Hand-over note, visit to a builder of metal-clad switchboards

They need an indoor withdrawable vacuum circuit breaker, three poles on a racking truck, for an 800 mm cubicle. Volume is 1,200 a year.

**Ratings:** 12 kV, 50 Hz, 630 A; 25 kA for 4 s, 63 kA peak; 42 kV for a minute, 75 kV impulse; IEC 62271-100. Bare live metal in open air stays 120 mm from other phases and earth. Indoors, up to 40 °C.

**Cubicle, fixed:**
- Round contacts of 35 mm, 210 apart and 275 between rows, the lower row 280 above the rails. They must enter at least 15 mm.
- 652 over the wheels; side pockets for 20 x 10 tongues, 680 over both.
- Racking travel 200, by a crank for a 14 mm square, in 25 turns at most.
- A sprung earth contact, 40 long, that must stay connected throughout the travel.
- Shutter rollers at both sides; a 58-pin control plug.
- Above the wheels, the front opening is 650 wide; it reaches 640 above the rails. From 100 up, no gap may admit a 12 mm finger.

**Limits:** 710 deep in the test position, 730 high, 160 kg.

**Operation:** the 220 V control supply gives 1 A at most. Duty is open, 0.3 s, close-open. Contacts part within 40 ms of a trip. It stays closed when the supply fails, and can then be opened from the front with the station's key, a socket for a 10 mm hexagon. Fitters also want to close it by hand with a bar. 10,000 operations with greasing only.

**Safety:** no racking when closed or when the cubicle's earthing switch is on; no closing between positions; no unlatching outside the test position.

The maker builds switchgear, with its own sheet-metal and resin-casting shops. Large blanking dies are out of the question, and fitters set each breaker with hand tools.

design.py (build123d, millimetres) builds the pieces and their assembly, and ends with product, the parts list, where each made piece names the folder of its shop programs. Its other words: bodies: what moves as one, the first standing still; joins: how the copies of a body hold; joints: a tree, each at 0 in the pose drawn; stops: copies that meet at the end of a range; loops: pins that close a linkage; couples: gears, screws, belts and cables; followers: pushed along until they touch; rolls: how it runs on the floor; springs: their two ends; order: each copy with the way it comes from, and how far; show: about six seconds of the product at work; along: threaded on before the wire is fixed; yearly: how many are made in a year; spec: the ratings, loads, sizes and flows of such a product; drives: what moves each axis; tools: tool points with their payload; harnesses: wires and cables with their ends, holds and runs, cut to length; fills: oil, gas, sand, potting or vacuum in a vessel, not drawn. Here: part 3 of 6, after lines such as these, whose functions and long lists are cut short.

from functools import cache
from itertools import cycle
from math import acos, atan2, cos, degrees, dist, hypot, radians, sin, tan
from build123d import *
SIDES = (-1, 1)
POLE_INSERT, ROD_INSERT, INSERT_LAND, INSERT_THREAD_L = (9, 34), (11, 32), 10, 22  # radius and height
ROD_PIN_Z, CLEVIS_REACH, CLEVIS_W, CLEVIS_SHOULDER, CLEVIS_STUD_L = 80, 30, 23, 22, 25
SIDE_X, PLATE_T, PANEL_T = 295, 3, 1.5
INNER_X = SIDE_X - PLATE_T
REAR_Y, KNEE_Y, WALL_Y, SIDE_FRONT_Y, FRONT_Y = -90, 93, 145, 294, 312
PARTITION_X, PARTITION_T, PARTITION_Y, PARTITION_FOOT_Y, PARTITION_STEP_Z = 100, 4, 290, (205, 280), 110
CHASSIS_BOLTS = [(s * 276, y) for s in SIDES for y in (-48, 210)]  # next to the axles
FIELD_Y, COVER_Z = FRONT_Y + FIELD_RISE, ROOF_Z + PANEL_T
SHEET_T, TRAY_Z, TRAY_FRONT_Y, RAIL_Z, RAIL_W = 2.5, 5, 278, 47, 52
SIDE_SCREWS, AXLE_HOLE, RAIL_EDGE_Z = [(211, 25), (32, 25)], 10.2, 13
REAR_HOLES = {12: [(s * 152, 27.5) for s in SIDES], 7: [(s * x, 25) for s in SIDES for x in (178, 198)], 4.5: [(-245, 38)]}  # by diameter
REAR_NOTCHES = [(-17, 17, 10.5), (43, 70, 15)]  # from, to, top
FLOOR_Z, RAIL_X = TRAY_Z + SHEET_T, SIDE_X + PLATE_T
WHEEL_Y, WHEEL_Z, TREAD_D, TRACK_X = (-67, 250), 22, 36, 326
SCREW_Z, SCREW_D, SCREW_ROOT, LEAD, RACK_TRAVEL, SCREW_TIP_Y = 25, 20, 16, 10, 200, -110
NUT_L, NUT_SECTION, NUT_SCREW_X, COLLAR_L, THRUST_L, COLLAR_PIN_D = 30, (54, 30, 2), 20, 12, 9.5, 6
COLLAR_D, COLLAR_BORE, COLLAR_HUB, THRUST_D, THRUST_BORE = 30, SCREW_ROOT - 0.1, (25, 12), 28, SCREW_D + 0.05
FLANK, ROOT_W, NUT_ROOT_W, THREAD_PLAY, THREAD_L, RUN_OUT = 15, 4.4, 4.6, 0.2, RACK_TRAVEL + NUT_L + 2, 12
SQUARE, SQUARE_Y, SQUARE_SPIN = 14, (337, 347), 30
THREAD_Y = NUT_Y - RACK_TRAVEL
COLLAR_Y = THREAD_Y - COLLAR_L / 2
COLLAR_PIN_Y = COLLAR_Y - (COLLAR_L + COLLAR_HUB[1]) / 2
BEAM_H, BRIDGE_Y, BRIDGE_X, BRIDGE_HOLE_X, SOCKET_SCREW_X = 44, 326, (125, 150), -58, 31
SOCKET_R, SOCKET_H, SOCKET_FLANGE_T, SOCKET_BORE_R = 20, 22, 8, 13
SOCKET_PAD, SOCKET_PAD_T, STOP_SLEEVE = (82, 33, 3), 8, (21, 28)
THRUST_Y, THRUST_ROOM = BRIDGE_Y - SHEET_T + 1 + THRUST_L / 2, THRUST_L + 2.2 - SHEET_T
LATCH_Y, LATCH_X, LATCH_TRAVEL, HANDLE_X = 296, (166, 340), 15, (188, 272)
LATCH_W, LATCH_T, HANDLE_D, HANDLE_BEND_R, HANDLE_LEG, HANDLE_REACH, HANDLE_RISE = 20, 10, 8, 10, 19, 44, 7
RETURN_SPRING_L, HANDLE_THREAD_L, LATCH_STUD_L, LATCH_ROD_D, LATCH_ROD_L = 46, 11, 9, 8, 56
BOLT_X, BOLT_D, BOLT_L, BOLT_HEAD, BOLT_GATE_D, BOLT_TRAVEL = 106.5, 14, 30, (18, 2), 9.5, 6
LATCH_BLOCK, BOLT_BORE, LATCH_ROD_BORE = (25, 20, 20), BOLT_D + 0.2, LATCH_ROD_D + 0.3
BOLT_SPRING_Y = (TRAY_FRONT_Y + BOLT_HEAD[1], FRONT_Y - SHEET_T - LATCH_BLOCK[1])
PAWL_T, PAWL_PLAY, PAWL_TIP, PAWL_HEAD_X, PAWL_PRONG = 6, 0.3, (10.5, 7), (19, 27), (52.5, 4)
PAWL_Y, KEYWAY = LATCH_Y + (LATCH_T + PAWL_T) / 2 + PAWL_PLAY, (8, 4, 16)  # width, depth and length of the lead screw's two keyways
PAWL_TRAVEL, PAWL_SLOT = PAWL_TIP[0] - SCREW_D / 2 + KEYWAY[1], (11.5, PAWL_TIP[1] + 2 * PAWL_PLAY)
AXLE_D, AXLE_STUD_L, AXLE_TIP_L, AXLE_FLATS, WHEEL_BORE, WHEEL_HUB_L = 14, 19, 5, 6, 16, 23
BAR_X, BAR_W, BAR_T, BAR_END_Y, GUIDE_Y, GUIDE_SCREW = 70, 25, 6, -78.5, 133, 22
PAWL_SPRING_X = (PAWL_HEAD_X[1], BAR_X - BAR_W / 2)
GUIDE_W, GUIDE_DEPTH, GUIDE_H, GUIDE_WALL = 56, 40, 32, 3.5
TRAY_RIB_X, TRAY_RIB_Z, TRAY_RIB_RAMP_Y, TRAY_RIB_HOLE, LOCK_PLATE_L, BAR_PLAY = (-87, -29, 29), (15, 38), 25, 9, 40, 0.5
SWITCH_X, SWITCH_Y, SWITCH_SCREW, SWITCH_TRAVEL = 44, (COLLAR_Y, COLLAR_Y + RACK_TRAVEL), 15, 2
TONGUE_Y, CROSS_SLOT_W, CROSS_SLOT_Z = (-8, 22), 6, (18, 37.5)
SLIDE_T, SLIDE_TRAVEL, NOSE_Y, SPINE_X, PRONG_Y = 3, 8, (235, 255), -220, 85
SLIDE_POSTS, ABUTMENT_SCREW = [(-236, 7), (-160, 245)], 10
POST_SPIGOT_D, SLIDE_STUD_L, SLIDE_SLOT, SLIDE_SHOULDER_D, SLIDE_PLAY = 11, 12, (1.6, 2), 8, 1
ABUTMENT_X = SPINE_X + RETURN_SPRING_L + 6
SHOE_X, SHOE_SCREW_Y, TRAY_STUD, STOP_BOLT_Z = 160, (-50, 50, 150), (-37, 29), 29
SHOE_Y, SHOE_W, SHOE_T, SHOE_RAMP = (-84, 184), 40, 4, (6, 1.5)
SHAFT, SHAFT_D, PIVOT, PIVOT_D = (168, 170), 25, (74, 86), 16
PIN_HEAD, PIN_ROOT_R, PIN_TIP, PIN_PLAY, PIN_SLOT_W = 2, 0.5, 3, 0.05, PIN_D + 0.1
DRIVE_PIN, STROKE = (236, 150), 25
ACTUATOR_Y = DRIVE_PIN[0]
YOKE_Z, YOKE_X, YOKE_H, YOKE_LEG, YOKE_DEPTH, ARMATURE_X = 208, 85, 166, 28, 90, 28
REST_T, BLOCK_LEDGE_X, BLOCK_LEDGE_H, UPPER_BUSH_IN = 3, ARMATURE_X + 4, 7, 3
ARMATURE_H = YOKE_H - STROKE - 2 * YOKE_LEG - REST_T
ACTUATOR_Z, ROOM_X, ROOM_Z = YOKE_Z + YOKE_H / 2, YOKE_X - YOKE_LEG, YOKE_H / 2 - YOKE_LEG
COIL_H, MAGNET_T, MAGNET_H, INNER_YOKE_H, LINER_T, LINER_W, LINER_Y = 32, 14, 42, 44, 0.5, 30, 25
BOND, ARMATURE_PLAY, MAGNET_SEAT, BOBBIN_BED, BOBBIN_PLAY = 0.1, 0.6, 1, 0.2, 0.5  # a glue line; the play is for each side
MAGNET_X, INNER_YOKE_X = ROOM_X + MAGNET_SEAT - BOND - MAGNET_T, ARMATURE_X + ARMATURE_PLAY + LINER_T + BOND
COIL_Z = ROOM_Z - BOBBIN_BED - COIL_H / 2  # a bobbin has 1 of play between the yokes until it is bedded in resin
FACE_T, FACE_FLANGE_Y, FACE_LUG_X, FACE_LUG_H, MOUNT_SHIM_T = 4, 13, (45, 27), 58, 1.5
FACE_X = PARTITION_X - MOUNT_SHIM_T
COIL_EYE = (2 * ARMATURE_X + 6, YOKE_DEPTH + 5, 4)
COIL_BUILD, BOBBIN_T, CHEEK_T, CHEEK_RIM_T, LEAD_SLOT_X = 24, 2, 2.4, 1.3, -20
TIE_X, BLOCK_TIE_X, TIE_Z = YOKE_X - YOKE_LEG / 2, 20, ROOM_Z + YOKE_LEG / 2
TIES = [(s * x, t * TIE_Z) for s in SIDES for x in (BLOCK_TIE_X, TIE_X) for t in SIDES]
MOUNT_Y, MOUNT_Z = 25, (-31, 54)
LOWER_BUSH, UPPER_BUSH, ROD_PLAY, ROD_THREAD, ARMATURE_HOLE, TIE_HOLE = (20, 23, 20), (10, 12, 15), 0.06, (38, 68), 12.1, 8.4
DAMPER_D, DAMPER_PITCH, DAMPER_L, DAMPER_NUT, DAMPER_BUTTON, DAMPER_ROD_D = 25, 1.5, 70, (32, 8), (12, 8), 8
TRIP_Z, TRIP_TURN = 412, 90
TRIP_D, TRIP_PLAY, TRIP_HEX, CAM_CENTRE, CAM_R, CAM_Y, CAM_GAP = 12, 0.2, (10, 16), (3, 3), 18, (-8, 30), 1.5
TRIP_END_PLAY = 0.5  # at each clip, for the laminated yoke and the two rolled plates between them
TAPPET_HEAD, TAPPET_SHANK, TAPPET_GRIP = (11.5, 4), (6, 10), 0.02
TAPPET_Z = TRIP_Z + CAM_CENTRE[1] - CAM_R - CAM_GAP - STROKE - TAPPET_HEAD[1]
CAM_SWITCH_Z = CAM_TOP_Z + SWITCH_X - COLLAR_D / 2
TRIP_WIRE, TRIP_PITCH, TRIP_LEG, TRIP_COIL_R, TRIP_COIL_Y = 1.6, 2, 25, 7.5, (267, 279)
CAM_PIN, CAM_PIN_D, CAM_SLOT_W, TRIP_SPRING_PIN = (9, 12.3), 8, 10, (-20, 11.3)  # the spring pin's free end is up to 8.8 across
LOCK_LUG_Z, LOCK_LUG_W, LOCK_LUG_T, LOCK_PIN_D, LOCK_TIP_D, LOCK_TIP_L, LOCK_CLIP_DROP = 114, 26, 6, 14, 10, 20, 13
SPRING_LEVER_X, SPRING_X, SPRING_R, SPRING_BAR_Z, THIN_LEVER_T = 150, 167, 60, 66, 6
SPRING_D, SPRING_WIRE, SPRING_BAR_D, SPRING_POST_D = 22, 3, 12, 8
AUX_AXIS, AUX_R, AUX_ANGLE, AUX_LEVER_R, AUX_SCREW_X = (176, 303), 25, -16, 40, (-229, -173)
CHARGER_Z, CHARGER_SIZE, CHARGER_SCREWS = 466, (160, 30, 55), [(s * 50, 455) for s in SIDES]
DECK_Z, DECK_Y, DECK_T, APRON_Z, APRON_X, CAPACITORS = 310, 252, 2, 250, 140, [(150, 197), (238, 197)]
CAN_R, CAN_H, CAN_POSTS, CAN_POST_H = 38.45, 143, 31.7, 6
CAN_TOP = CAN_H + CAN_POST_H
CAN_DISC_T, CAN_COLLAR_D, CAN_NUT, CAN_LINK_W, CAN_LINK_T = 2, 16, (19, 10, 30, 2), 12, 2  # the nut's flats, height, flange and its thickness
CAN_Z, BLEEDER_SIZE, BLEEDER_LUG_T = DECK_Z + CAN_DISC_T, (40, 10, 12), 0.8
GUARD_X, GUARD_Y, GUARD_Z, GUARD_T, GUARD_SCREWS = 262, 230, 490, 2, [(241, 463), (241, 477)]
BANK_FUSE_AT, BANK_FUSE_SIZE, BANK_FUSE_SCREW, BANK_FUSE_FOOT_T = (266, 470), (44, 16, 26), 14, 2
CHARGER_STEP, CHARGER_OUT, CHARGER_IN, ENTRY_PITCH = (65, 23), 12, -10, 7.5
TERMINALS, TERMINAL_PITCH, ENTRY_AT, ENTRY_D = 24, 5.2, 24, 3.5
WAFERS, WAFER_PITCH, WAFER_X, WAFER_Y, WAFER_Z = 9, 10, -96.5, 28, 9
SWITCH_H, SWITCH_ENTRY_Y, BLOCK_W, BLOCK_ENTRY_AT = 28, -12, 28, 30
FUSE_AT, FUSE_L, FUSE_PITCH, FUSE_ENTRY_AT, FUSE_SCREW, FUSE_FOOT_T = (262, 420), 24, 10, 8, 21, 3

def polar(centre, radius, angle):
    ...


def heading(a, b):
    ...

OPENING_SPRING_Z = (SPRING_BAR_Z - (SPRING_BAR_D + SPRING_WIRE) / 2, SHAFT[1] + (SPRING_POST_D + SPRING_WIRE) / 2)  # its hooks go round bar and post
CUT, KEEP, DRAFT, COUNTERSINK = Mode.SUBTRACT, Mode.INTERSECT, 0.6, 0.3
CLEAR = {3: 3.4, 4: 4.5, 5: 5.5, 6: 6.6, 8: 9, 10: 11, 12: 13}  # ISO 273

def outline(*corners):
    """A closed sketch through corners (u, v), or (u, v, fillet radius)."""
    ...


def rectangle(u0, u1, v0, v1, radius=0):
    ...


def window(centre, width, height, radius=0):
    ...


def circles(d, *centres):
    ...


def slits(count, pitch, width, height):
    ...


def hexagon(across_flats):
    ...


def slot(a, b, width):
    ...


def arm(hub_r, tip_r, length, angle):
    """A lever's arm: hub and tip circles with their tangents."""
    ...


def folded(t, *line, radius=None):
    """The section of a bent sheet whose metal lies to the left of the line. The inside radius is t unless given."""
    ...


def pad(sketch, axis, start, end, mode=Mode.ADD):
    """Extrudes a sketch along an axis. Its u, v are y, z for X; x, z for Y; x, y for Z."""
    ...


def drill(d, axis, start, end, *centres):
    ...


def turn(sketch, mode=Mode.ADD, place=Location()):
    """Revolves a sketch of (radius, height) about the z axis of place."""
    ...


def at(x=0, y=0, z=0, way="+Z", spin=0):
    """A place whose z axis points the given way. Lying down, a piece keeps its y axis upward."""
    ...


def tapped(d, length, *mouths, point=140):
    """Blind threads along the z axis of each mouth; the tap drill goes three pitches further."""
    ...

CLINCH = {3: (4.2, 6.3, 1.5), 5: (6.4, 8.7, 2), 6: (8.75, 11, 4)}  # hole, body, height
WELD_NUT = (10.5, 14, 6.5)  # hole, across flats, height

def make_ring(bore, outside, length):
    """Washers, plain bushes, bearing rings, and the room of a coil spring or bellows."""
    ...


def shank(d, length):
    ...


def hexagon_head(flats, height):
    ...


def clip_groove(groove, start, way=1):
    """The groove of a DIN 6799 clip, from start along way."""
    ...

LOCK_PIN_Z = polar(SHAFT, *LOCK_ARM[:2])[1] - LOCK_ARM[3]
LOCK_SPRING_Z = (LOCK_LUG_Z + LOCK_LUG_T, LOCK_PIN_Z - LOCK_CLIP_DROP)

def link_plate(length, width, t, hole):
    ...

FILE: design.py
def make_interlock_pin():
    """Closing drives it through the lock plates and a hole of the interlock bar; between the holes it bars closing. Its spring lifts it again."""
    tip, r, nose = SCREW_Z + BAR_T / 2 + 2 - LOCK_PIN_Z, LOCK_PIN_D / 2, LOCK_TIP_D / 2
    with BuildPart() as p:
        turn(outline((0, tip), (nose - 1, tip), (nose, tip + 2), (nose, tip + LOCK_TIP_L), (r, tip + LOCK_TIP_L + 3), (r, -1), (r - 1, 0), (0, 0)))
        clip_groove(12, -LOCK_CLIP_DROP)
    return p.part


def make_interlock_spring():
    return make_ring(LOCK_PIN_D + 1, LOCK_PIN_D + 3, LOCK_SPRING_Z[1] - LOCK_SPRING_Z[0])


def make_spring_post():
    """Pressed into its lever; the collars keep the spring's loop on."""
    t, r, collar, length = THIN_LEVER_T, SPRING_POST_D / 2, 6, 34
    with BuildPart() as p:
        turn(outline((0, 0), (r - 0.4, 0), (r + 0.025, 0.8), (r + 0.025, t), (collar, t), (collar, t + 2), (r, t + 2), (r, length - 2), (collar, length - 2),
                     (collar, length), (0, length)))
    return p.part


def make_opening_spring():
    """The room of the coils, with the eye of a hook at each end."""
    length, bore = OPENING_SPRING_Z[1] - OPENING_SPRING_Z[0], SPRING_D - 2 * SPRING_WIRE
    with BuildPart() as p:
        turn(rectangle(bore / 2, SPRING_D / 2, 0, length))
        for d, z in ((SPRING_BAR_D, SPRING_BAR_Z), (SPRING_POST_D, SHAFT[1])):
            drill(d, "Y", -SPRING_D, SPRING_D, (0, z - OPENING_SPRING_Z[0]))
    return p.part


# ---------------------------------------------------------------- magnetic actuator, about its middle
def magnet_seat():
    """Stamped into both yokes, it locates the magnet in the outer yoke and the inner yoke on the magnet."""
    return window((MAGNET_X + MAGNET_T / 2, 0), MAGNET_T + 2 * BOND, MAGNET_H + 2 * BOND)


def make_outer_yoke():
    top, ledge = YOKE_H / 2, ROOM_Z + BLOCK_LEDGE_H
    with BuildPart() as p:
        with BuildSketch(mode=Mode.PRIVATE) as lamination:
            add(outline((ARMATURE_X, -top), (YOKE_X, -top, 4), (YOKE_X, top, 4), (ARMATURE_X, top)))
            add([rectangle(0, ROOM_X, -ROOM_Z, ROOM_Z), rectangle(0, BLOCK_LEDGE_X + 0.2, -ledge, ledge), magnet_seat()], mode=CUT)
        pad(lamination.sketch, "Y", -YOKE_DEPTH / 2, YOKE_DEPTH / 2)
        drill(TIE_HOLE, "Y", -YOKE_DEPTH, YOKE_DEPTH, *[(TIE_X, s * TIE_Z) for s in SIDES])
    return p.part


def pole_block(bush_d):
    """Its pole face is on top. The ledges beside it pass the armature's blow to the yokes."""
    pad(window((0, 0), 2 * ARMATURE_X, YOKE_DEPTH), "Z", -YOKE_LEG / 2, YOKE_LEG / 2)
    pad(window((0, 0), 2 * BLOCK_LEDGE_X, YOKE_DEPTH), "Z", YOKE_LEG / 2 - BLOCK_LEDGE_H, YOKE_LEG / 2)
    drill(bush_d, "Z", -YOKE_LEG, YOKE_LEG)
    drill(TIE_HOLE, "Y", -YOKE_DEPTH, YOKE_DEPTH, *[(s * BLOCK_TIE_X, 0) for s in SIDES])


def make_lower_pole_block():
    with BuildPart() as p:
        pole_block(LOWER_BUSH[1])
    return p.part


def make_upper_pole_block():
    """The armature closes flat on its pole face. The hard, non-magnetic nickel on both is the residual gap."""
    with BuildPart() as p:
        pole_block(UPPER_BUSH[1])
    return p.part


def make_rest_plate():
    """Not magnetic: it cuts the magnets' hold when open to a third, so that a warm coil still breaks the armature away. The rod's bush centres it."""
    with BuildPart() as p:
        pad(window((0, 0), 2 * ARMATURE_X - 1, YOKE_DEPTH - 2, 3), "Z", 0, REST_T)
        drill(LOWER_BUSH[1] + 0.3, "Z", 0, REST_T)
    return p.part


def make_inner_yoke():
    with BuildPart() as p:
        pad(window((0, 0), YOKE_DEPTH, INNER_YOKE_H), "X", INNER_YOKE_X, MAGNET_X - BOND + MAGNET_SEAT)
        pad(magnet_seat(), "Y", -YOKE_DEPTH, YOKE_DEPTH, CUT)
    return p.part


def make_magnet():
    with BuildPart() as p:
        pad(window((0, 0), YOKE_DEPTH, MAGNET_H), "X", 0, MAGNET_T)
    return p.part


def make_bearing_plate():
    with BuildPart() as p:
        pad(window((0, 0), LINER_W, MAGNET_H - 2, 2), "X", -LINER_T, 0)
    return p.part


def armature_half(hole):
    pad(window((0, 0), 2 * ARMATURE_X, YOKE_DEPTH - 1, 2), "Z", 0, ARMATURE_H / 2)
    drill(hole, "Z", 0, ARMATURE_H)


def make_lower_armature():
    with BuildPart() as p:
        armature_half(ARMATURE_HOLE)
    return p.part


def make_upper_armature():
    with BuildPart() as p:
        armature_half(12)
        drill(13, "Z", ROD_THREAD[1] + 0.5 - ARMATURE_H / 2, ARMATURE_H)
    return p.part


ARMATURE_Z, ACTUATOR_ROD_Z = YOKE_Z + YOKE_LEG + REST_T, DRIVE_PIN[1] + CLEVIS_REACH


def actuator_rod_blank(stock):
    """Its shoulder, z = 0, draws the armature's halves together."""
    foot, top, neck = ACTUATOR_ROD_Z - ARMATURE_Z, TAPPET_Z - ARMATURE_Z, ROD_THREAD[1]
    lower, upper = (LOWER_BUSH[0] - ROD_PLAY) / 2, (UPPER_BUSH[0] - ROD_PLAY) / 2 + stock
    with BuildPart() as p:
        turn(outline((0, foot), (lower - 0.5, foot), (lower, foot + 1.5), (lower, 0), (6, 0), (6, neck), (upper, neck + 1), (upper, top, 0.5), (0, top)))
        drill(TAPPET_SHANK[0], "Z", top - TAPPET_SHANK[1] - 2, top)
        chamfer(p.faces().sort_by(Axis.Z)[-1].inner_wires()[0].edge(), PIN_ROOT_R)
        tapped(12, INSERT_THREAD_L, at(z=foot))
    return p.part


def make_actuator_rod():
    return actuator_rod_blank(0)


def tappet_blank(stock):
    """Pressed into the rod's end; the trip cam slides on its hard face."""
    head, height, r, tip = TAPPET_HEAD[0] / 2, TAPPET_HEAD[1], (TAPPET_SHANK[0] + TAPPET_GRIP) / 2 + stock, -TAPPET_SHANK[1]
    with BuildPart() as p:
        turn(outline((0, tip), (r - 0.5, tip), (r, tip + 1), (r, 0, PIN_ROOT_R), (head, 0), (head, height - 0.3), (head - 0.3, height), (0, height)))
    return p.part


def make_trip_tappet():
    return tappet_blank(0)


def make_bobbin():
    """Two slides that part at x = 0 form the winding's room, so cheeks and tube thin toward the flanks."""
    (width, depth, corner), t, half, rim = COIL_EYE, BOBBIN_T, COIL_H / 2, ROOM_X - BOBBIN_PLAY
    with BuildPart() as p:
        pad(outline((0, half), (0, half - CHEEK_T), (rim, half - CHEEK_RIM_T), (rim, half)), "Y", -depth, depth)
        pad(window((0, 0), 2 * rim, depth + 2 * COIL_BUILD + 2, 26), "Z", 0, half, KEEP)
        pad(outline((0, -depth / 2), *[(width / 2, s * (depth / 2 - 0.55), corner) for s in SIDES], (0, depth / 2)), "Z", 0, half)
        cheek = p.faces().filter_by_position(Axis.Z, half - CHEEK_T, half - CHEEK_RIM_T).face()
        fillet([edge for edge in cheek.edges() if 0.1 < edge.center().X < width / 2 + 0.1 and abs(edge.center().Y) < depth / 2], 0.5)
        mirror(about=Plane.YZ)
        extrude(at(z=half, way="-Z") * window((0, 0), width - 2 * t + 0.4, depth - 2 * t, 2.5), half, taper=DRAFT, mode=CUT)
        pad(slot((LEAD_SLOT_X, depth / 2 + 2.5), (LEAD_SLOT_X, depth), 3), "Z", half - CHEEK_T, half, CUT)  # the winding's start comes out here
        mirror(about=Plane.XY)
    return p.part


def make_coil():
    with BuildPart() as p:
        pad(window((0, 0), COIL_EYE[0] + 2 * COIL_BUILD, COIL_EYE[1] + 2 * COIL_BUILD, COIL_EYE[2] + COIL_BUILD), "Z", CHEEK_T - COIL_H / 2, COIL_H / 2 - CHEEK_T)
        pad(window((0, 0), *COIL_EYE), "Z", -COIL_H, COIL_H, CUT)
        fillet(p.edges().filter_by(Plane.XY), 0.6)
    return p.part


def make_face_plate():
    """Clamps the yoke, hangs it between the partitions and carries the manual opening shaft and its switch."""
    back, face, top, trip = YOKE_DEPTH / 2, YOKE_DEPTH / 2 + FACE_T, YOKE_H / 2, (0, TRIP_Z - ACTUATOR_Z)
    radius = hypot(*CAM_PIN)
    play = degrees((CAM_SLOT_W - CAM_PIN_D) / 2 / radius)
    with BuildSketch() as stop_slot:
        with BuildLine(mode=Mode.PRIVATE):
            path = CenterArc(trip, radius, heading((0, 0), CAM_PIN) - TRIP_TURN + play, TRIP_TURN - 2 * play)
        SlotArc(path, CAM_SLOT_W)
    with BuildPart() as p:
        pad(folded(FACE_T, (FACE_X, FACE_FLANGE_Y), (FACE_X, face), (-FACE_X, face), (-FACE_X, FACE_FLANGE_Y), radius=5), "Z", -top, top)
        pad(outline(*[(s * FACE_LUG_X[0], top) for s in SIDES], *[(-s * FACE_LUG_X[1], trip[1] + FACE_LUG_H, 10) for s in SIDES]), "Y", back, face)
        for s in SIDES:
            pad(window((0, s * COIL_Z), 2 * ROOM_X + 1, COIL_H + 2), "Y", back, face, CUT)
        drill(TIE_HOLE, "Y", back, face, *TIES)
        drill(TRIP_D + TRIP_PLAY, "Y", back, face, trip)
        drill(6, "Y", back, face, (TRIP_SPRING_PIN[0], trip[1] + TRIP_SPRING_PIN[1]))
        pad(stop_slot.sketch, "Y", back, face, CUT)
        drill(CLEAR[4], "Y", back, face, *[(CAM_CENTRE[0] + s * SWITCH_SCREW, CAM_SWITCH_Z - ACTUATOR_Z) for s in SIDES])
        drill(WELD_NUT[0], "X", -FACE_X, FACE_X, *[(MOUNT_Y, z) for z in MOUNT_Z])
    return p.part


def make_actuator_shim():
    """Slid in beside the actuator; its thickness is picked to fill the welded bay."""
    with BuildPart() as p:
        pad(rectangle(-YOKE_DEPTH / 2, YOKE_DEPTH / 2, MOUNT_Z[0] - 15, MOUNT_Z[1] + 15, 4), "X", FACE_X, PARTITION_X)
        drill(CLEAR[10], "X", FACE_X, PARTITION_X, *[(s * MOUNT_Y, z) for s in SIDES for z in MOUNT_Z])
    return p.part


TRIP_CLIP_Y = YOKE_DEPTH / 2 + FACE_T + TRIP_END_PLAY


def make_trip_shaft():
    """Takes the manual opening key on its hexagon."""
    end, (flats, length) = FIELD_Y - 4 - ACTUATOR_Y, TRIP_HEX
    with BuildPart() as p:
        pad(circles(TRIP_D), "Z", -TRIP_CLIP_Y - 4, end - length)
        chamfer(p.edges().sort_by(Axis.Z)[0], 0.5)
        pad(hexagon(flats), "Z", end - length, end)
        for s in SIDES:
            clip_groove(9, s * TRIP_CLIP_Y, s)
        drill(5, "X", -TRIP_D, TRIP_D)
    return p.part


def trip_cam_disc(stock=0):
    with BuildPart() as p:
        pad(circles(2 * (CAM_R + stock), CAM_CENTRE), "Y", *CAM_Y)
        chamfer(p.edges().filter_by(GeomType.CIRCLE), 0.5)
    return p.part


def make_trip_cam():
    """An eccentric that prises the armature off its closed face. It reaches to the spring, and so keeps its stop pin short."""
    disc = trip_cam_disc()
    with BuildPart() as p:
        add(disc)
        drill(TRIP_D + TRIP_PLAY, "Y", *CAM_Y)
        drill(CAM_PIN_D, "Y", *CAM_Y, CAM_PIN)
        drill(5, "X", -2 * CAM_R, 2 * CAM_R)
    return p.part


def make_trip_spring():
    with BuildPart() as p:
        with BuildLine() as wire:
            coil = Helix(TRIP_PITCH, TRIP_COIL_Y[1] - TRIP_COIL_Y[0], TRIP_COIL_R)
        with BuildSketch(Plane(coil @ 0, z_dir=coil % 0)):
            Circle(TRIP_WIRE / 2)
        sweep(path=wire.line, is_frenet=True)
        for end, s in zip(p.faces().filter_by(GeomType.PLANE).sort_by(Axis.Z), SIDES):
            extrude(end, TRIP_LEG, dir=(0, s, 0))
    return p.part


def make_damper_body():
    """Brakes the last 4 of the contact gap, so that the contacts don't rebound. A trip brings 37 J, and the stroke that is used takes 70."""
    r = DAMPER_D / 2
    with BuildPart() as p:
        turn(outline((0, 0), (r - 1, 0), (r, -1), (r, 1 - DAMPER_L), (r - 1, -DAMPER_L), (0, -DAMPER_L)))
        for s in SIDES:  # spanner flats
            pad(rectangle(-r, r, s * (r - 1.5), s * r), "Z", -DAMPER_L, 6 - DAMPER_L, CUT)
        drill(DAMPER_ROD_D + 0.1, "Z", -35, 0)
    return p.part


def make_damper_rod():
    r, height, rod = DAMPER_BUTTON[0] / 2, DAMPER_BUTTON[1], DAMPER_ROD_D / 2
    with BuildPart() as p:
        turn(outline((0, 0), (r, 0, 1), (r, -height), (rod, -height), (rod, -40), (0, -40)))
    return p.part


def make_damper_nut():
    with BuildPart() as p:
        hexagon_head(*DAMPER_NUT)
        drill(DAMPER_D, "Z", 0, DAMPER_NUT[1])
    return p.part


# ---------------------------------------------------------------- chassis
def side_wall_openings(start, end):
    drill(AXLE_HOLE, "X", start, end, *[(y, WHEEL_Z) for y in WHEEL_Y])
    drill(CLEAR[5], "X", start, end, *SIDE_SCREWS)


def tongue_slot():
    middle = (sum(TONGUE_Y) / 2, SCREW_Z)
    pad(window(middle, TONGUE_Y[1] - TONGUE_Y[0] + 1, SLIDE_T + 1), "X", -RAIL_X, -INNER_X, CUT)
    pad(rectangle(*[middle[0] + s * CROSS_SLOT_W / 2 for s in SIDES], *CROSS_SLOT_Z), "X", -RAIL_X, -INNER_X, CUT)  # ends clear of the rail's bend


GUIDE_SCREWS = [(BAR_X + s * GUIDE_SCREW, GUIDE_Y) for s in SIDES]
ABUTMENT_SCREWS = [(ABUTMENT_X, PRONG_Y + s * ABUTMENT_SCREW) for s in SIDES]
SWITCH_SCREWS = [(SWITCH_X, y + s * SWITCH_SCREW) for y in SWITCH_Y for s in SIDES]


def make_tray():
    t, top = SHEET_T, RAIL_Z - PLATE_T
    rear, front = (REAR_Y, REAR_Y + t), (TRAY_FRONT_Y - t, TRAY_FRONT_Y)
    with BuildPart() as p:
        pad(folded(t, (REAR_Y, top), (REAR_Y, TRAY_Z), (TRAY_FRONT_Y, TRAY_Z), (TRAY_FRONT_Y, top)), "X", 6 - SIDE_X, SIDE_X - 6)
        pad(folded(t, (-SIDE_X, top - 3), (-SIDE_X, TRAY_Z), (SIDE_X, TRAY_Z), (SIDE_X, top - 3)), "Y", REAR_Y + 6, TRAY_FRONT_Y - 6)
        for wall in (rear, front):  # the end walls reach over the corners
            pad(rectangle(0.5 - SIDE_X, SIDE_X - 0.5, TRAY_Z + 6, top, 3), "Y", *wall)
        side_wall_openings(-SIDE_X, SIDE_X)
        tongue_slot()
        drill(SCREW_ROOT + 1, "Y", *rear, (0, SCREW_Z))
        for d, centres in REAR_HOLES.items():
            drill(d, "Y", *rear, *centres)
        drill(CLINCH[6][0], "Y", *rear, TRAY_STUD)
        drill(CLEAR[8], "Y", *rear, (BAR_X, STOP_BOLT_Z))
        for start, end, z in REAR_NOTCHES:
            pad(rectangle(start, end, TRAY_Z, z), "Y", REAR_Y, REAR_Y + 8, CUT)
        drill(SCREW_D + 2, "Y", *front, (0, SCREW_Z))
        drill(CLEAR[6], "Y", *front, *[(s * NUT_SCREW_X, SCREW_Z) for s in SIDES])
        for s in SIDES:
            pad(window((s * BAR_X, SCREW_Z), BAR_W + 0.5, BAR_T + 0.5), "Y", *front, CUT)
        drill(18, "Z", TRAY_Z, FLOOR_Z, *CHASSIS_BOLTS)
        drill(CLEAR[5], "Z", TRAY_Z, FLOOR_Z, *GUIDE_SCREWS, *ABUTMENT_SCREWS)
        drill(CLEAR[4], "Z", TRAY_Z, FLOOR_Z, *SWITCH_SCREWS)
        drill(POST_SPIGOT_D + 0.2, "Z", TRAY_Z, FLOOR_Z, *SLIDE_POSTS)
        drill(CLEAR[8], "Z", TRAY_Z, FLOOR_Z, *[(SHOE_X, y) for y in SHOE_SCREW_Y])
    return p.part


def make_tray_rib():
    """Of the three, two flank the lead nut and two carry the lock plates. Notch and hole pass the earthing slide and the switches' plungers."""
    rear, front, half, (low, top), crop = REAR_Y + SHEET_T, TRAY_FRONT_Y - SHEET_T, PLATE_T / 2, TRAY_RIB_Z, SHEET_T + 0.5
    with BuildPart() as p:
        pad(outline((rear, FLOOR_Z + crop), (rear + crop, FLOOR_Z), (front - crop, FLOOR_Z), (front, FLOOR_Z + crop), (front, top), (TRAY_RIB_RAMP_Y, top), (rear, low)), "X", -half, half)
        pad(rectangle(NOSE_Y[0] - BAR_PLAY, NOSE_Y[1] + BAR_PLAY, SCREW_Z - TRAY_RIB_HOLE / 2, 2 * top, 2), "X", -half, half, CUT)
        drill(TRAY_RIB_HOLE, "X", -half, half, (SWITCH_Y[0], SCREW_Z))
    return p.part


def make_lock_plate():
    """One over and one under the interlock bar hold the pin in double shear."""
    with BuildPart() as p:
        pad(rectangle(BAR_X + TRAY_RIB_X[0] + PLATE_T / 2, BAR_X + TRAY_RIB_X[1] - PLATE_T / 2, -LOCK_PLATE_L / 2, LOCK_PLATE_L / 2), "Z", -BAR_T / 2, BAR_T / 2)
        drill(LOCK_TIP_D + 1, "Z", -BAR_T, BAR_T)
    return p.part


def make_left_tray_rail():
    with BuildPart() as p:
        pad(folded(PLATE_T, (RAIL_X, RAIL_EDGE_Z), (RAIL_X, RAIL_Z), (RAIL_X - RAIL_W, RAIL_Z)), "Y", REAR_Y, TRAY_FRONT_Y)
        side_wall_openings(SIDE_X, RAIL_X)
        drill(CLEAR[10], "Z", RAIL_Z - PLATE_T, RAIL_Z, *CHASSIS_BOLTS[2:])
    return p.part


def make_right_tray_rail():
    left = make_left_tray_rail()
    with BuildPart() as p:
        add(left)
        mirror(about=Plane.YZ, mode=Mode.REPLACE)
        tongue_slot()
    return p.part


def make_wheel():
    width, tread, bore, hub = TRACK_X - RAIL_X, TREAD_D / 2, WHEEL_BORE / 2, 11
    with BuildPart() as p:
        turn(outline((bore, 0.3), (hub, 0.3), (hub, 4), (WHEEL_Z, 4, 1), (WHEEL_Z, 7.5, 1), (tread, 10, 1), (tread, width, 1.5), (13.5, width), (13, WHEEL_HUB_L),
                     (bore + 0.3, WHEEL_HUB_L), (bore, WHEEL_HUB_L - 0.8)))
    return p.part

def make_wheel_axle():
    journal, head, tip = AXLE_D / 2 - 0.03, WHEEL_HUB_L + 0.2, -AXLE_STUD_L - AXLE_TIP_L
    with BuildPart() as p:
        turn(outline((0, tip), (3.3, tip), (3.8, tip + 0.5), (3.8, -AXLE_STUD_L), (5, 1.2 - AXLE_STUD_L), (5, 0), (journal, 0), (journal, head), (10, head), (10, 26), (9, 27), (0, 27)))
        for s in SIDES:  # a spanner holds it here while the nut is tightened
            pad(rectangle(-5, 5, s * AXLE_FLATS / 2, s * 5), "Z", tip, -AXLE_STUD_L - 0.5, CUT)
    return p.part


def make_beam():
    """Latches to the cubicle; the truck runs away from it. Its z is from the screw's axis."""
    t, half = SHEET_T, BEAM_H / 2
    with BuildPart() as p:
        pad(folded(t, (TRAY_FRONT_Y, -half), (FRONT_Y, -half), (FRONT_Y, half), (TRAY_FRONT_Y, half)), "X", 0, TRACK_X - 5.5)
        pad(folded(t, (TRACK_X, TRAY_FRONT_Y + 2), (TRACK_X, FRONT_Y), (0, FRONT_Y)), "Z", 5.5 - half, half - 5.5)
        pad(window((LATCH_Y, 0), LATCH_T + 0.4, LATCH_W + 0.4), "X", TRACK_X - t, TRACK_X, CUT)
        for x in HANDLE_X:
            pad(slot((x - LATCH_TRAVEL + 0.5, 0), (x - 0.5, 0), 9), "Y", FRONT_Y - t, FRONT_Y, CUT)
        mirror(about=Plane.YZ)
        drill(STOP_SLEEVE[1] + 0.6, "Y", FRONT_Y - t, FRONT_Y)
    return p.part


def make_beam_bridge():
    t, half, (crown, span) = SHEET_T, BEAM_H / 2, BRIDGE_X
    under = BRIDGE_Y - t
    with BuildPart() as p:
        pad(folded(t, (-span, FRONT_Y), (-crown, under), (crown, under), (span, FRONT_Y)), "Z", 1 - half, half - 1)
        pad(window((0, 0), 2 * crown - 4, BEAM_H), "Y", FRONT_Y, BRIDGE_Y, CUT)
        pad(window((0, 0), 2 * crown - 4, BEAM_H - 12), "Y", under, BRIDGE_Y)
        pad(folded(t, (FRONT_Y, -half), (BRIDGE_Y, -half), (BRIDGE_Y, half), (FRONT_Y, half)), "X", 4.5 - crown, crown - 4.5)
        drill(THRUST_D + 1, "Y", under, BRIDGE_Y)
        drill(CLEAR[6], "Y", under, BRIDGE_Y, *[(s * SOCKET_SCREW_X, 0) for s in SIDES])
        drill(4.5, "Y", under, BRIDGE_Y, (BRIDGE_HOLE_X, 0))
    return p.part


def make_socket_pad():
    """Welded inside the bridge, it takes the socket's screws and spreads the lead screw's thrust."""
    with BuildPart() as p:
        pad(window((0, 0), *SOCKET_PAD), "Z", 0, SOCKET_PAD_T)
        drill(SCREW_D + 0.3, "Z", 0, SOCKET_PAD_T)
        drill(6, "Z", 0, SOCKET_PAD_T, *[(s * SOCKET_SCREW_X, 0) for s in SIDES])
    return p.part


def make_stop_sleeve():
    """Ends the travel in the test position, in line with nut and thrust collar. Its slots back the pawls' tips."""
    (bore, outside), pawl = (d / 2 for d in STOP_SLEEVE), PAWL_Y - TRAY_FRONT_Y
    with BuildPart() as p:
        turn(rectangle(bore, outside, 0, BRIDGE_Y - SHEET_T - SOCKET_PAD_T - TRAY_FRONT_Y), place=at(spin=90))
        pad(slot(*[(0, pawl + s * (PAWL_SLOT[0] - PAWL_SLOT[1]) / 2) for s in SIDES], PAWL_SLOT[1]), "X", -outside, outside, CUT)
    return p.part


def socket_casting(stock=0):
    r, top, flange, mouth = SOCKET_R, SOCKET_H, SOCKET_FLANGE_T, SOCKET_BORE_R
    room, floor, bore, recess = THRUST_D / 2 + 0.6 - stock, THRUST_ROOM - stock, SCREW_D / 2 + 0.05 - stock, SQUARE_Y[0] - BRIDGE_Y
    with BuildPart() as p:
        for angle in (0, 180):
            pad(arm(r + 1.5, 10, SOCKET_SCREW_X, angle), "Z", -stock, flange)
        turn(outline((0, flange - 1), (r + 1, flange - 1), (r + 1, flange), (r, flange, 0.8), (r, top, 2), (0, top)))
        turn(outline((0, -1), (room, -1), (room, floor, 0.6), (bore, floor), (bore, recess), (mouth, recess, 1), (mouth, top - 1), (mouth + 1, top), (0, top)), CUT)
        drill(CLEAR[6], "Z", -1, flange, *[(s * SOCKET_SCREW_X, 0) for s in SIDES])
    return p.part


def make_crank_socket():
    """Holds the screw's collar between two thrust washers, and centres the crank."""
    return socket_casting()


def thread_turn(floor, mouth, width):
    """One left-hand turn of a thread's groove, between two radii."""
    half, wide = width / 2, width / 2 + abs(mouth - floor) * tan(radians(FLANK))
    with BuildPart() as p:
        with BuildLine() as path:
            Helix(LEAD, LEAD, SCREW_D / 2, lefthand=True)
        sweep(Plane.XZ.location * outline((floor, -half), (mouth, -wide), (mouth, wide), (floor, half)), path.line, is_frenet=True)
    return p.part


def lead_screw_bar():
    r, root, tip, (shoulder, end) = SCREW_D / 2, SCREW_ROOT / 2 - 0.1, SCREW_TIP_Y - THREAD_Y, (y - THREAD_Y for y in SQUARE_Y)
    with BuildPart() as p:
        turn(outline((0, tip), (root - 1.5, tip), (root, tip + 1.5), (root, 0), (r, 0), (r, THREAD_L), (root, THREAD_L), (root, THREAD_L + RUN_OUT), (r, THREAD_L + RUN_OUT),
                     (r, shoulder), (0, shoulder)), place=at(spin=45))
        with BuildSketch(Plane.XY.offset(shoulder)):
            Rectangle(SQUARE, SQUARE, rotation=SQUARE_SPIN)
            Circle(9.25, mode=KEEP)
        extrude(amount=end - shoulder)
    return p.part


def lead_screw_blank():
    bar, r = lead_screw_bar(), SCREW_D / 2
    with BuildPart() as p:
        add(bar)
        drill(COLLAR_PIN_D, "Y", -r, r, *[(0, y - THREAD_Y) for y in (COLLAR_PIN_Y, THRUST_Y)])
        for s in SIDES:  # keyways for the pawls
            pad(slot(*[(0, PAWL_Y - THREAD_Y + t * (KEYWAY[2] - KEYWAY[0]) / 2) for t in SIDES], KEYWAY[0]), "X", s * (r - KEYWAY[1]), s * r, CUT)
    return p.part


def make_lead_screw():
    """Trapezoidal 20 x 10, left hand. The thread begins at z = 0."""
    blank, groove = lead_screw_blank(), thread_turn(SCREW_ROOT / 2, SCREW_D / 2 + 0.5, ROOT_W)
    with BuildPart() as p:
        add(blank)
        for k in range(-1, THREAD_L // LEAD + 1):
            add(Pos(0, 0, k * LEAD) * groove, mode=CUT)
    return p.part


def lead_nut_blank():
    with BuildPart() as p:
        pad(window((0, 0), *NUT_SECTION), "Z", 0, NUT_L)
        turn(rectangle(0, SCREW_ROOT / 2 + THREAD_PLAY, 0, NUT_L), CUT, at(spin=45))
        tapped(6, 17, *[at(s * NUT_SCREW_X, 0, NUT_L, "-Z") for s in SIDES], point=118)
    return p.part


def make_lead_nut():
    blank, groove = lead_nut_blank(), thread_turn(SCREW_D / 2 + THREAD_PLAY, SCREW_ROOT / 2 - 0.3, NUT_ROOT_W)
    with BuildPart() as p:
        add(blank)
        for k in range(-1, NUT_L // LEAD):
            add(Pos(0, 0, (k + 0.5) * LEAD) * groove, mode=CUT)
    return p.part


def make_thrust_collar():
    with BuildPart() as p:
        turn(rectangle(THRUST_BORE / 2, THRUST_D / 2, -THRUST_L / 2, THRUST_L / 2))
        drill(COLLAR_PIN_D, "Y", -THRUST_D, THRUST_D)
    return p.part


def make_stop_collar():
    """Ends the travel against the nut, and presses the position switches. Its pin sits in a hub, out of the plungers' way."""
    half, bore, r, ramp, hub_r = COLLAR_L / 2, COLLAR_BORE / 2, COLLAR_D / 2, SWITCH_TRAVEL + 0.5, COLLAR_HUB[0] / 2
    with BuildPart() as p:
        turn(outline((bore, -half - COLLAR_HUB[1]), (hub_r, -half - COLLAR_HUB[1]), (hub_r, -half), (r, -ramp), (r, ramp), (r - ramp, half), (bore, half)))
        drill(COLLAR_PIN_D, "Y", -r, r, (0, COLLAR_PIN_Y - COLLAR_Y))
    return p.part


def guide_bar_blank():
    half, front = BAR_W / 2, FRONT_Y - SHEET_T
    pad(outline((-half, BAR_END_Y, 3), (half, BAR_END_Y, 3), (half, front), (-half, front)), "Z", -BAR_T / 2, BAR_T / 2)


def make_guide_bar():
    with BuildPart() as p:
        guide_bar_blank()
    return p.part


def make_interlock_bar():
    """A hole for the interlock pin at each end position, and a notch for the earthing slide at the test position."""
    with BuildPart() as p:
        guide_bar_blank()
        drill(LOCK_TIP_D + 2, "Z", -BAR_T, BAR_T, (0, GUIDE_Y), (0, GUIDE_Y - RACK_TRAVEL))
        pad(rectangle(-BAR_W, SLIDE_TRAVEL - BAR_W / 2, NOSE_Y[0] - 1, NOSE_Y[1] + 1, 3), "Z", -BAR_T, BAR_T, CUT)
    return p.part


def make_guide_block():
    """A ladder of even walls: the guide bar runs in its middle window."""
    wall, middle, play = GUIDE_WALL, SCREW_Z - FLOOR_Z, 0.27
    side, low, high = BAR_W / 2 + play, middle - BAR_T / 2 - play, middle + BAR_T / 2 + play
    half = [(GUIDE_W / 2, -1), (GUIDE_W / 2, wall), (side + wall, wall, 1), (side + wall, GUIDE_H, 4)]
    windows = [rectangle(-side, side, wall, low - wall, 1), rectangle(-side, side, low, high), rectangle(-side, side, high + wall, GUIDE_H - wall, 1)]
    with BuildPart() as p:
        extrude(Plane.XZ.location * outline(*half, *[(-c[0], *c[1:]) for c in half[::-1]]), GUIDE_DEPTH / 2, taper=DRAFT)
        for opening in windows:
            extrude(at(y=-GUIDE_DEPTH / 2, way="+Y") * opening, GUIDE_DEPTH / 2, taper=DRAFT, mode=CUT)
        mirror(about=Plane.XZ)
        split(bisect_by=Plane.XY)
        drill(CLEAR[5], "Z", 0, wall, *[(s * GUIDE_SCREW, 0) for s in SIDES])
    return p.part


def make_latch_rod():
    """Screwed into the latch bar; it carries the spring and slides in the latch block."""
    r, end = LATCH_ROD_D / 2, LATCH_ROD_L
    with BuildPart() as p:
        turn(outline((0, 0), (r, 0), (r, end - 1), (r - 1, end), (0, end)))
        shank(6, LATCH_STUD_L)
        turn(rectangle(2.3, r, -2, 0), CUT)  # thread relief
    return p.part


def make_latch_bar():
    """Its outer end is the tongue."""
    length, half = LATCH_X[1] - LATCH_X[0], LATCH_W / 2
    with BuildPart() as p:
        pad(outline((0, -half), (length, -half, 2), (length, half, 2), (0, half)), "Y", -LATCH_T / 2, LATCH_T / 2)
        tapped(6, LATCH_STUD_L + 2, at(way="+X"), point=118)
        drill(CLEAR[5], "Y", -LATCH_T, LATCH_T, *[(x - LATCH_X[0], 0) for x in HANDLE_X])
    return p.part


def make_latch_block():
    """Guides the latch rod and the lock bolt, whose axes cross at its origin."""
    (width, depth, height), outer, front = LATCH_BLOCK, LATCH_X[0] - RETURN_SPRING_L - BOLT_X, FRONT_Y - SHEET_T - LATCH_Y
    with BuildPart() as p:
        pad(rectangle(outer - width, outer, front - depth, front), "Z", -height / 2, height / 2)
        drill(BOLT_BORE, "Y", front - depth, front)
        drill(LATCH_ROD_BORE, "X", outer - width, outer)
    return p.part


BOLT_FLOOR = LATCH_X[0] - LATCH_ROD_L - BOLT_X - 0.5  # of its groove, from its axis


def make_lock_bolt():
    """In the test position the tray presses it in, and its cross hole frees the latch rod. Elsewhere the rod faces the floor of the groove."""
    r, head, rear = BOLT_D / 2, BOLT_HEAD[0] / 2, TRAY_FRONT_Y - LATCH_Y
    with BuildPart() as p:
        turn(outline((0, 0), (head - 0.5, 0), (head, 0.5), (head, BOLT_HEAD[1]), (r, BOLT_HEAD[1]), (r, BOLT_L - 0.5), (r - 0.5, BOLT_L), (0, BOLT_L)),
             place=at(y=rear, way="+Y", spin=90))
        drill(BOLT_GATE_D, "X", -r, r)
        pad(slot((0, 0), (BOLT_TRAVEL - (BOLT_GATE_D - LATCH_ROD_D) / 2, 0), BOLT_GATE_D), "X", BOLT_FLOOR, r, CUT)
    return p.part


def make_screw_pawl():
    """Its spring drives it into a keyway of the lead screw, and the handle's leg draws it out by its hook only as the tongue goes fully home.

    Its back slides between the latch block and the beam's flange."""
    (tip, width), (face, neck), (prong, prong_w), hook = PAWL_TIP, PAWL_HEAD_X, PAWL_PRONG, HANDLE_X[0] + HANDLE_D / 2
    under, top, end = LATCH_BLOCK[2] / 2 + PAWL_PLAY, BEAM_H / 2 - SHEET_T - PAWL_PLAY, hook + HANDLE_D
    with BuildPart() as p:
        pad(outline((face, -HANDLE_D, 1), (neck, -HANDLE_D, 1), (neck, under, 2), (hook, under, 2), (hook, -HANDLE_D, 1), (end, -HANDLE_D, 1), (end, top, 2), (face, top, 2)),
            "Y", -PAWL_T / 2, PAWL_T / 2)
        pad(rectangle(tip, neck, -width / 2, width / 2, 0.5), "Y", -PAWL_T / 2, PAWL_T / 2)
        pad(rectangle(face, prong, -prong_w / 2, prong_w / 2, 1), "Y", -PAWL_T / 2, PAWL_T / 2)
    return p.part


def make_pawl_spring():
    return make_ring(7.6, 9, PAWL_SPRING_X[1] - PAWL_SPRING_X[0])


def make_lock_spring():
    return make_ring(BOLT_D + 0.8, BOLT_D + 2.8, BOLT_SPRING_Y[1] - BOLT_SPRING_Y[0])


def make_return_spring():
    return make_ring(9.1, 11.5, RETURN_SPRING_L)


HANDLE_SIDE = [((HANDLE_X[1] - HANDLE_X[0]) / 2, y, z) for y, z in ((0, 0), (HANDLE_LEG, 0), (HANDLE_REACH, HANDLE_RISE))]
HANDLE_WAY = HANDLE_SIDE + [(-x, y, z) for x, y, z in HANDLE_SIDE[::-1]]


def make_handle():
    with BuildPart() as p:
        with BuildLine() as path:
            FilletPolyline(*HANDLE_WAY, radius=HANDLE_BEND_R)
        with BuildSketch(Plane(HANDLE_WAY[0], z_dir=(0, 1, 0))):
            Circle(HANDLE_D / 2)
        sweep(path=path.line)
        tapped(5, HANDLE_THREAD_L, *[at(*HANDLE_WAY[end], "+Y") for end in (0, -1)], point=118)
    return p.part


def make_earthing_slide():
    """The cubicle's earthing switch pushes the tongue in, and the nose locks the interlock bar.

    The tray's wall and rib guide it, so far apart that it can't cock and wedge; the posts only carry and stop it."""
    nose, back, prong = -BAR_X - BAR_W / 2 - 1, SPINE_X - 30, ABUTMENT_X + 8
    with BuildPart() as p:
        pad(outline((-TRACK_X, TONGUE_Y[0], 3), (SPINE_X, TONGUE_Y[0], 5), (SPINE_X, PRONG_Y - 3.5), (prong, PRONG_Y - 3.5), (prong, PRONG_Y + 3.5), (SPINE_X, PRONG_Y + 3.5),
                    (SPINE_X, NOSE_Y[0], 5), (nose, NOSE_Y[0], 2), (nose, NOSE_Y[1], 2), (back, NOSE_Y[1], 5), (back, TONGUE_Y[1], 5), (-TRACK_X, TONGUE_Y[1], 3)),
            "Z", -SLIDE_T / 2, SLIDE_T / 2)
        for x, y in SLIDE_POSTS:
            pad(slot((x - SLIDE_TRAVEL + SLIDE_PLAY, y), (x - SLIDE_PLAY, y), SLIDE_SHOULDER_D + 2 * SLIDE_PLAY), "Z", -SLIDE_T, SLIDE_T, CUT)
    return p.part


POST_H = SCREW_Z - SLIDE_T / 2 - 0.1 - FLOOR_Z


def make_slide_post():
    r, spigot = 8, POST_SPIGOT_D / 2
    with BuildPart() as p:
        turn(outline((0, -SHEET_T), (spigot, -SHEET_T), (spigot, 0), (r, 0), (r, POST_H - 0.5), (r - 0.5, POST_H), (0, POST_H)))
        drill(6, "Z", -SHEET_T, POST_H)
        chamfer(p.edges().filter_by(GeomType.CIRCLE).group_by(SortBy.RADIUS)[0], COUNTERSINK)
    return p.part


def make_slide_screw():
    r, collar, head, top = SLIDE_SHOULDER_D / 2, SLIDE_T + 0.2, 7, SLIDE_T + 4
    with BuildPart() as p:
        turn(outline((0, 0), (r, 0), (r, collar), (head, collar), (head, top - 0.5), (head - 0.5, top), (0, top)))
        pad(window((0, 0), 3 * head, SLIDE_SLOT[0]), "Z", top - SLIDE_SLOT[1], top, CUT)
        shank(6, SLIDE_STUD_L)
        turn(rectangle(2.3, head, -2, 0), CUT)  # thread relief
    return p.part


def make_spring_abutment():
    with BuildPart() as p:
        pad(window((0, 0), 12, 30), "Z", 0, 26)
        drill(8.3, "X", -6, 6, (0, SCREW_Z - FLOOR_Z))
        tapped(5, 14, *[at(y=s * ABUTMENT_SCREW) for s in SIDES], point=118)
    return p.part


def make_earth_shoe():
    """Its ramps press down the cubicle's sprung earth contact, and its land keeps a contact 40 long on it over the whole racking travel."""
    (rear, front), (run, rise) = SHOE_Y, SHOE_RAMP
    with BuildPart() as p:
        pad(outline((rear, 0), (rear, rise - SHOE_T), (rear + run, -SHOE_T), (front - run, -SHOE_T), (front, rise - SHOE_T), (front, 0)), "X", -SHOE_W / 2, SHOE_W / 2)
        drill(8, "Z", -SHOE_T, 0, *[(0, y) for y in SHOE_SCREW_Y])
    return p.part


# ---------------------------------------------------------------- electrics
def spaced(count, pitch, middle=0):
    return [middle + (k - (count - 1) / 2) * pitch for k in range(count)]


def make_position_switch():
    with BuildPart() as p:
        pad(window((0, 0), 24, 44, 2), "Z", 0, SWITCH_H)
        drill(ENTRY_D, "Z", SWITCH_H - 8, SWITCH_H, *[(x, SWITCH_ENTRY_Y) for x in spaced(4, TERMINAL_PITCH)])
        drill(7.1, "X", -12, 4, (0, SCREW_Z - FLOOR_Z))
        drill(4, "Z", 0, 9, *[(0, s * SWITCH_SCREW) for s in SIDES])
    return p.part


def make_switch_plunger():
    with BuildPart() as p:
        turn(outline((0, 0), (3.5, 0, 3.2), (3.5, 30), (0, 30)))
    return p.part


def make_auxiliary_switch():
    back = WALL_Y + PLATE_T - AUX_AXIS[0]
    with BuildPart() as p:
        pad(rectangle(back, 22, -20, 20, 4), "X", WAFER_X - 8.5, -7)
        for x in (WAFER_X + k * WAFER_PITCH for k in range(WAFERS)):  # one wafer for each contact
            pad(rectangle(20, WAFER_Y, -16, 16, 2), "X", x - 3.5, x + 3.5)
            drill(ENTRY_D, "Y", WAFER_Y - 8, WAFER_Y, *[(x, s * WAFER_Z) for s in SIDES])
        drill(8.1, "X", -40, -7)
        drill(5, "Y", back, back + 10, *[(x + SPRING_LEVER_X, 0) for x in AUX_SCREW_X])
    return p.part


def make_auxiliary_rotor():
    with BuildPart() as p:
        pad(arm(9, 6, AUX_R, AUX_ANGLE), "X", -THIN_LEVER_T / 2, THIN_LEVER_T / 2)
        pad(circles(8), "X", -40, 0)
        drill(5, "X", -THIN_LEVER_T, THIN_LEVER_T, polar((0, 0), AUX_R, AUX_ANGLE))
    return p.part


def make_capacitor():  # can 76.9, terminals 31.7 apart, stud M12
    posts = [(x, 0) for x in spaced(2, CAN_POSTS)]
    with BuildPart() as p:
        turn(outline((0, -16), (6, -16), (6, 0), (CAN_R, 0, 2), (CAN_R, CAN_H, 2), (0, CAN_H)))
        pad(circles(13, *posts), "Z", CAN_H, CAN_TOP)
        drill(5, "Z", CAN_TOP - 10, CAN_TOP, *posts)
    return p.part


def make_can_insulator():
    """Can and stud touch the electrolyte, so they must not touch the earthed deck."""
    collar, tip = CAN_COLLAR_D / 2, 0.2 - DECK_T
    with BuildPart() as p:
        turn(outline((6.1, tip), (collar, tip), (collar, 0), (CAN_R, 0), (CAN_R, CAN_DISC_T), (6.1, CAN_DISC_T)))
    return p.part


def make_capacitor_nut():
    flats, height, flange, t = CAN_NUT
    with BuildPart() as p:
        hexagon_head(flats, height)
        pad(circles(flange), "Z", 0, t)
        drill(12, "Z", 0, height)
    return p.part


def make_capacitor_link():
    with BuildPart() as p:
        link_plate(dist(*CAPACITORS), CAN_LINK_W, CAN_LINK_T, CLEAR[5])
    return p.part


def make_discharge_resistor():
    """Bolted across a can's terminals, it takes the bank under 60 V in two minutes, whatever is unplugged."""
    (length, width, height), posts = BLEEDER_SIZE, [(0, y) for y in spaced(2, CAN_POSTS)]
    with BuildPart() as p:
        pad(slot(*posts, 10), "Z", 0, BLEEDER_LUG_T)
        pad(window((0, 0), length, width, 1), "Z", BLEEDER_LUG_T, height)
        drill(CLEAR[5], "Z", 0, BLEEDER_LUG_T, *posts)
    return p.part


def make_terminal_guard():
    """Shuts the capacitors' terminals off from a hand at the front and from a hook in the lifting hole. Its skirts stand on the cans."""
    t, root, rear, foot, corner = GUARD_T, PARTITION_X + PARTITION_T, WALL_Y + PLATE_T + 1, CAN_Z + CAN_H, 2 * GUARD_T + 1
    with BuildPart() as p:
        pad(folded(t, (GUARD_Y, foot), (GUARD_Y, GUARD_Z), (rear, GUARD_Z)), "X", root + corner, GUARD_X - corner)
        pad(folded(t, (GUARD_X, foot), (GUARD_X, GUARD_Z), (GUARD_X - 2 * corner, GUARD_Z)), "Y", rear, GUARD_Y - corner)
        pad(folded(t, (root, GUARD_SCREWS[0][0] + 7), (root, GUARD_Y - t), (root + 2 * corner, GUARD_Y - t)), "Z", foot, GUARD_Z - corner)
        drill(CLEAR[4], "X", root, root + t, *GUARD_SCREWS)
    return p.part


def make_bank_fuse():
    length, width, height = BANK_FUSE_SIZE
    with BuildPart() as p:
        pad(window((0, 0), 10, 2 * BANK_FUSE_SCREW + 10, 2), "Z", 0, BANK_FUSE_FOOT_T)
        pad(window((0, 0), length, width, 1), "Z", 0, height)
        for s in SIDES:  # fixing holes and wire entries
            drill(CLEAR[4], "Z", 0, BANK_FUSE_FOOT_T, (0, s * BANK_FUSE_SCREW))
            drill(ENTRY_D + 1, "X", s * (length / 2 - 8), s * length / 2, (0, FUSE_ENTRY_AT))
    return p.part


def make_charger():
    (width, depth, height), (step, entry) = CHARGER_SIZE, CHARGER_STEP
    with BuildPart() as p:
        pad(window((0, 0), width, height, 2), "Y", 0, depth)
        pad(rectangle(step, width / 2, 4 - height / 2, height / 2 - 4), "Y", 2 * entry - depth, depth, CUT)  # terminal step
        pad(slits(11, 10, 4, height - 16), "Y", depth - 1, depth, CUT)  # vents
        drill(ENTRY_D, "X", step - 8, step, *[(entry, z) for z in spaced(2, ENTRY_PITCH, CHARGER_OUT) + spaced(3, ENTRY_PITCH, CHARGER_IN)])
        drill(5, "Y", 0, 10, *[(x, z - CHARGER_Z) for x, z in CHARGER_SCREWS])
    return p.part


def make_fuse_block():
    """Three through terminals; the live one carries the fuse in a pull-out holder."""
    poles, half = spaced(3, FUSE_PITCH), FUSE_L / 2
    with BuildPart() as p:
        pad(window((0, 0), 10, 2 * FUSE_SCREW + 10, 2), "Z", 0, FUSE_FOOT_T)
        pad(window((0, 0), FUSE_L, 3 * FUSE_PITCH + 2, 1), "Z", 0, 2 * FUSE_ENTRY_AT)
        pad(window((0, poles[0]), FUSE_L, FUSE_PITCH, 1), "Z", 2 * FUSE_ENTRY_AT, 36)
        for s in SIDES:  # fixing holes, wire entries and screw wells
            drill(CLEAR[4], "Z", 0, FUSE_FOOT_T, (0, s * FUSE_SCREW))
            drill(ENTRY_D, "X", s * (half - 8), s * half, *[(v, FUSE_ENTRY_AT) for v in poles])
            drill(ENTRY_D, "Z", 12, 2 * FUSE_ENTRY_AT, *[(s * (half - 5), v) for v in poles[1:]])
    return p.part
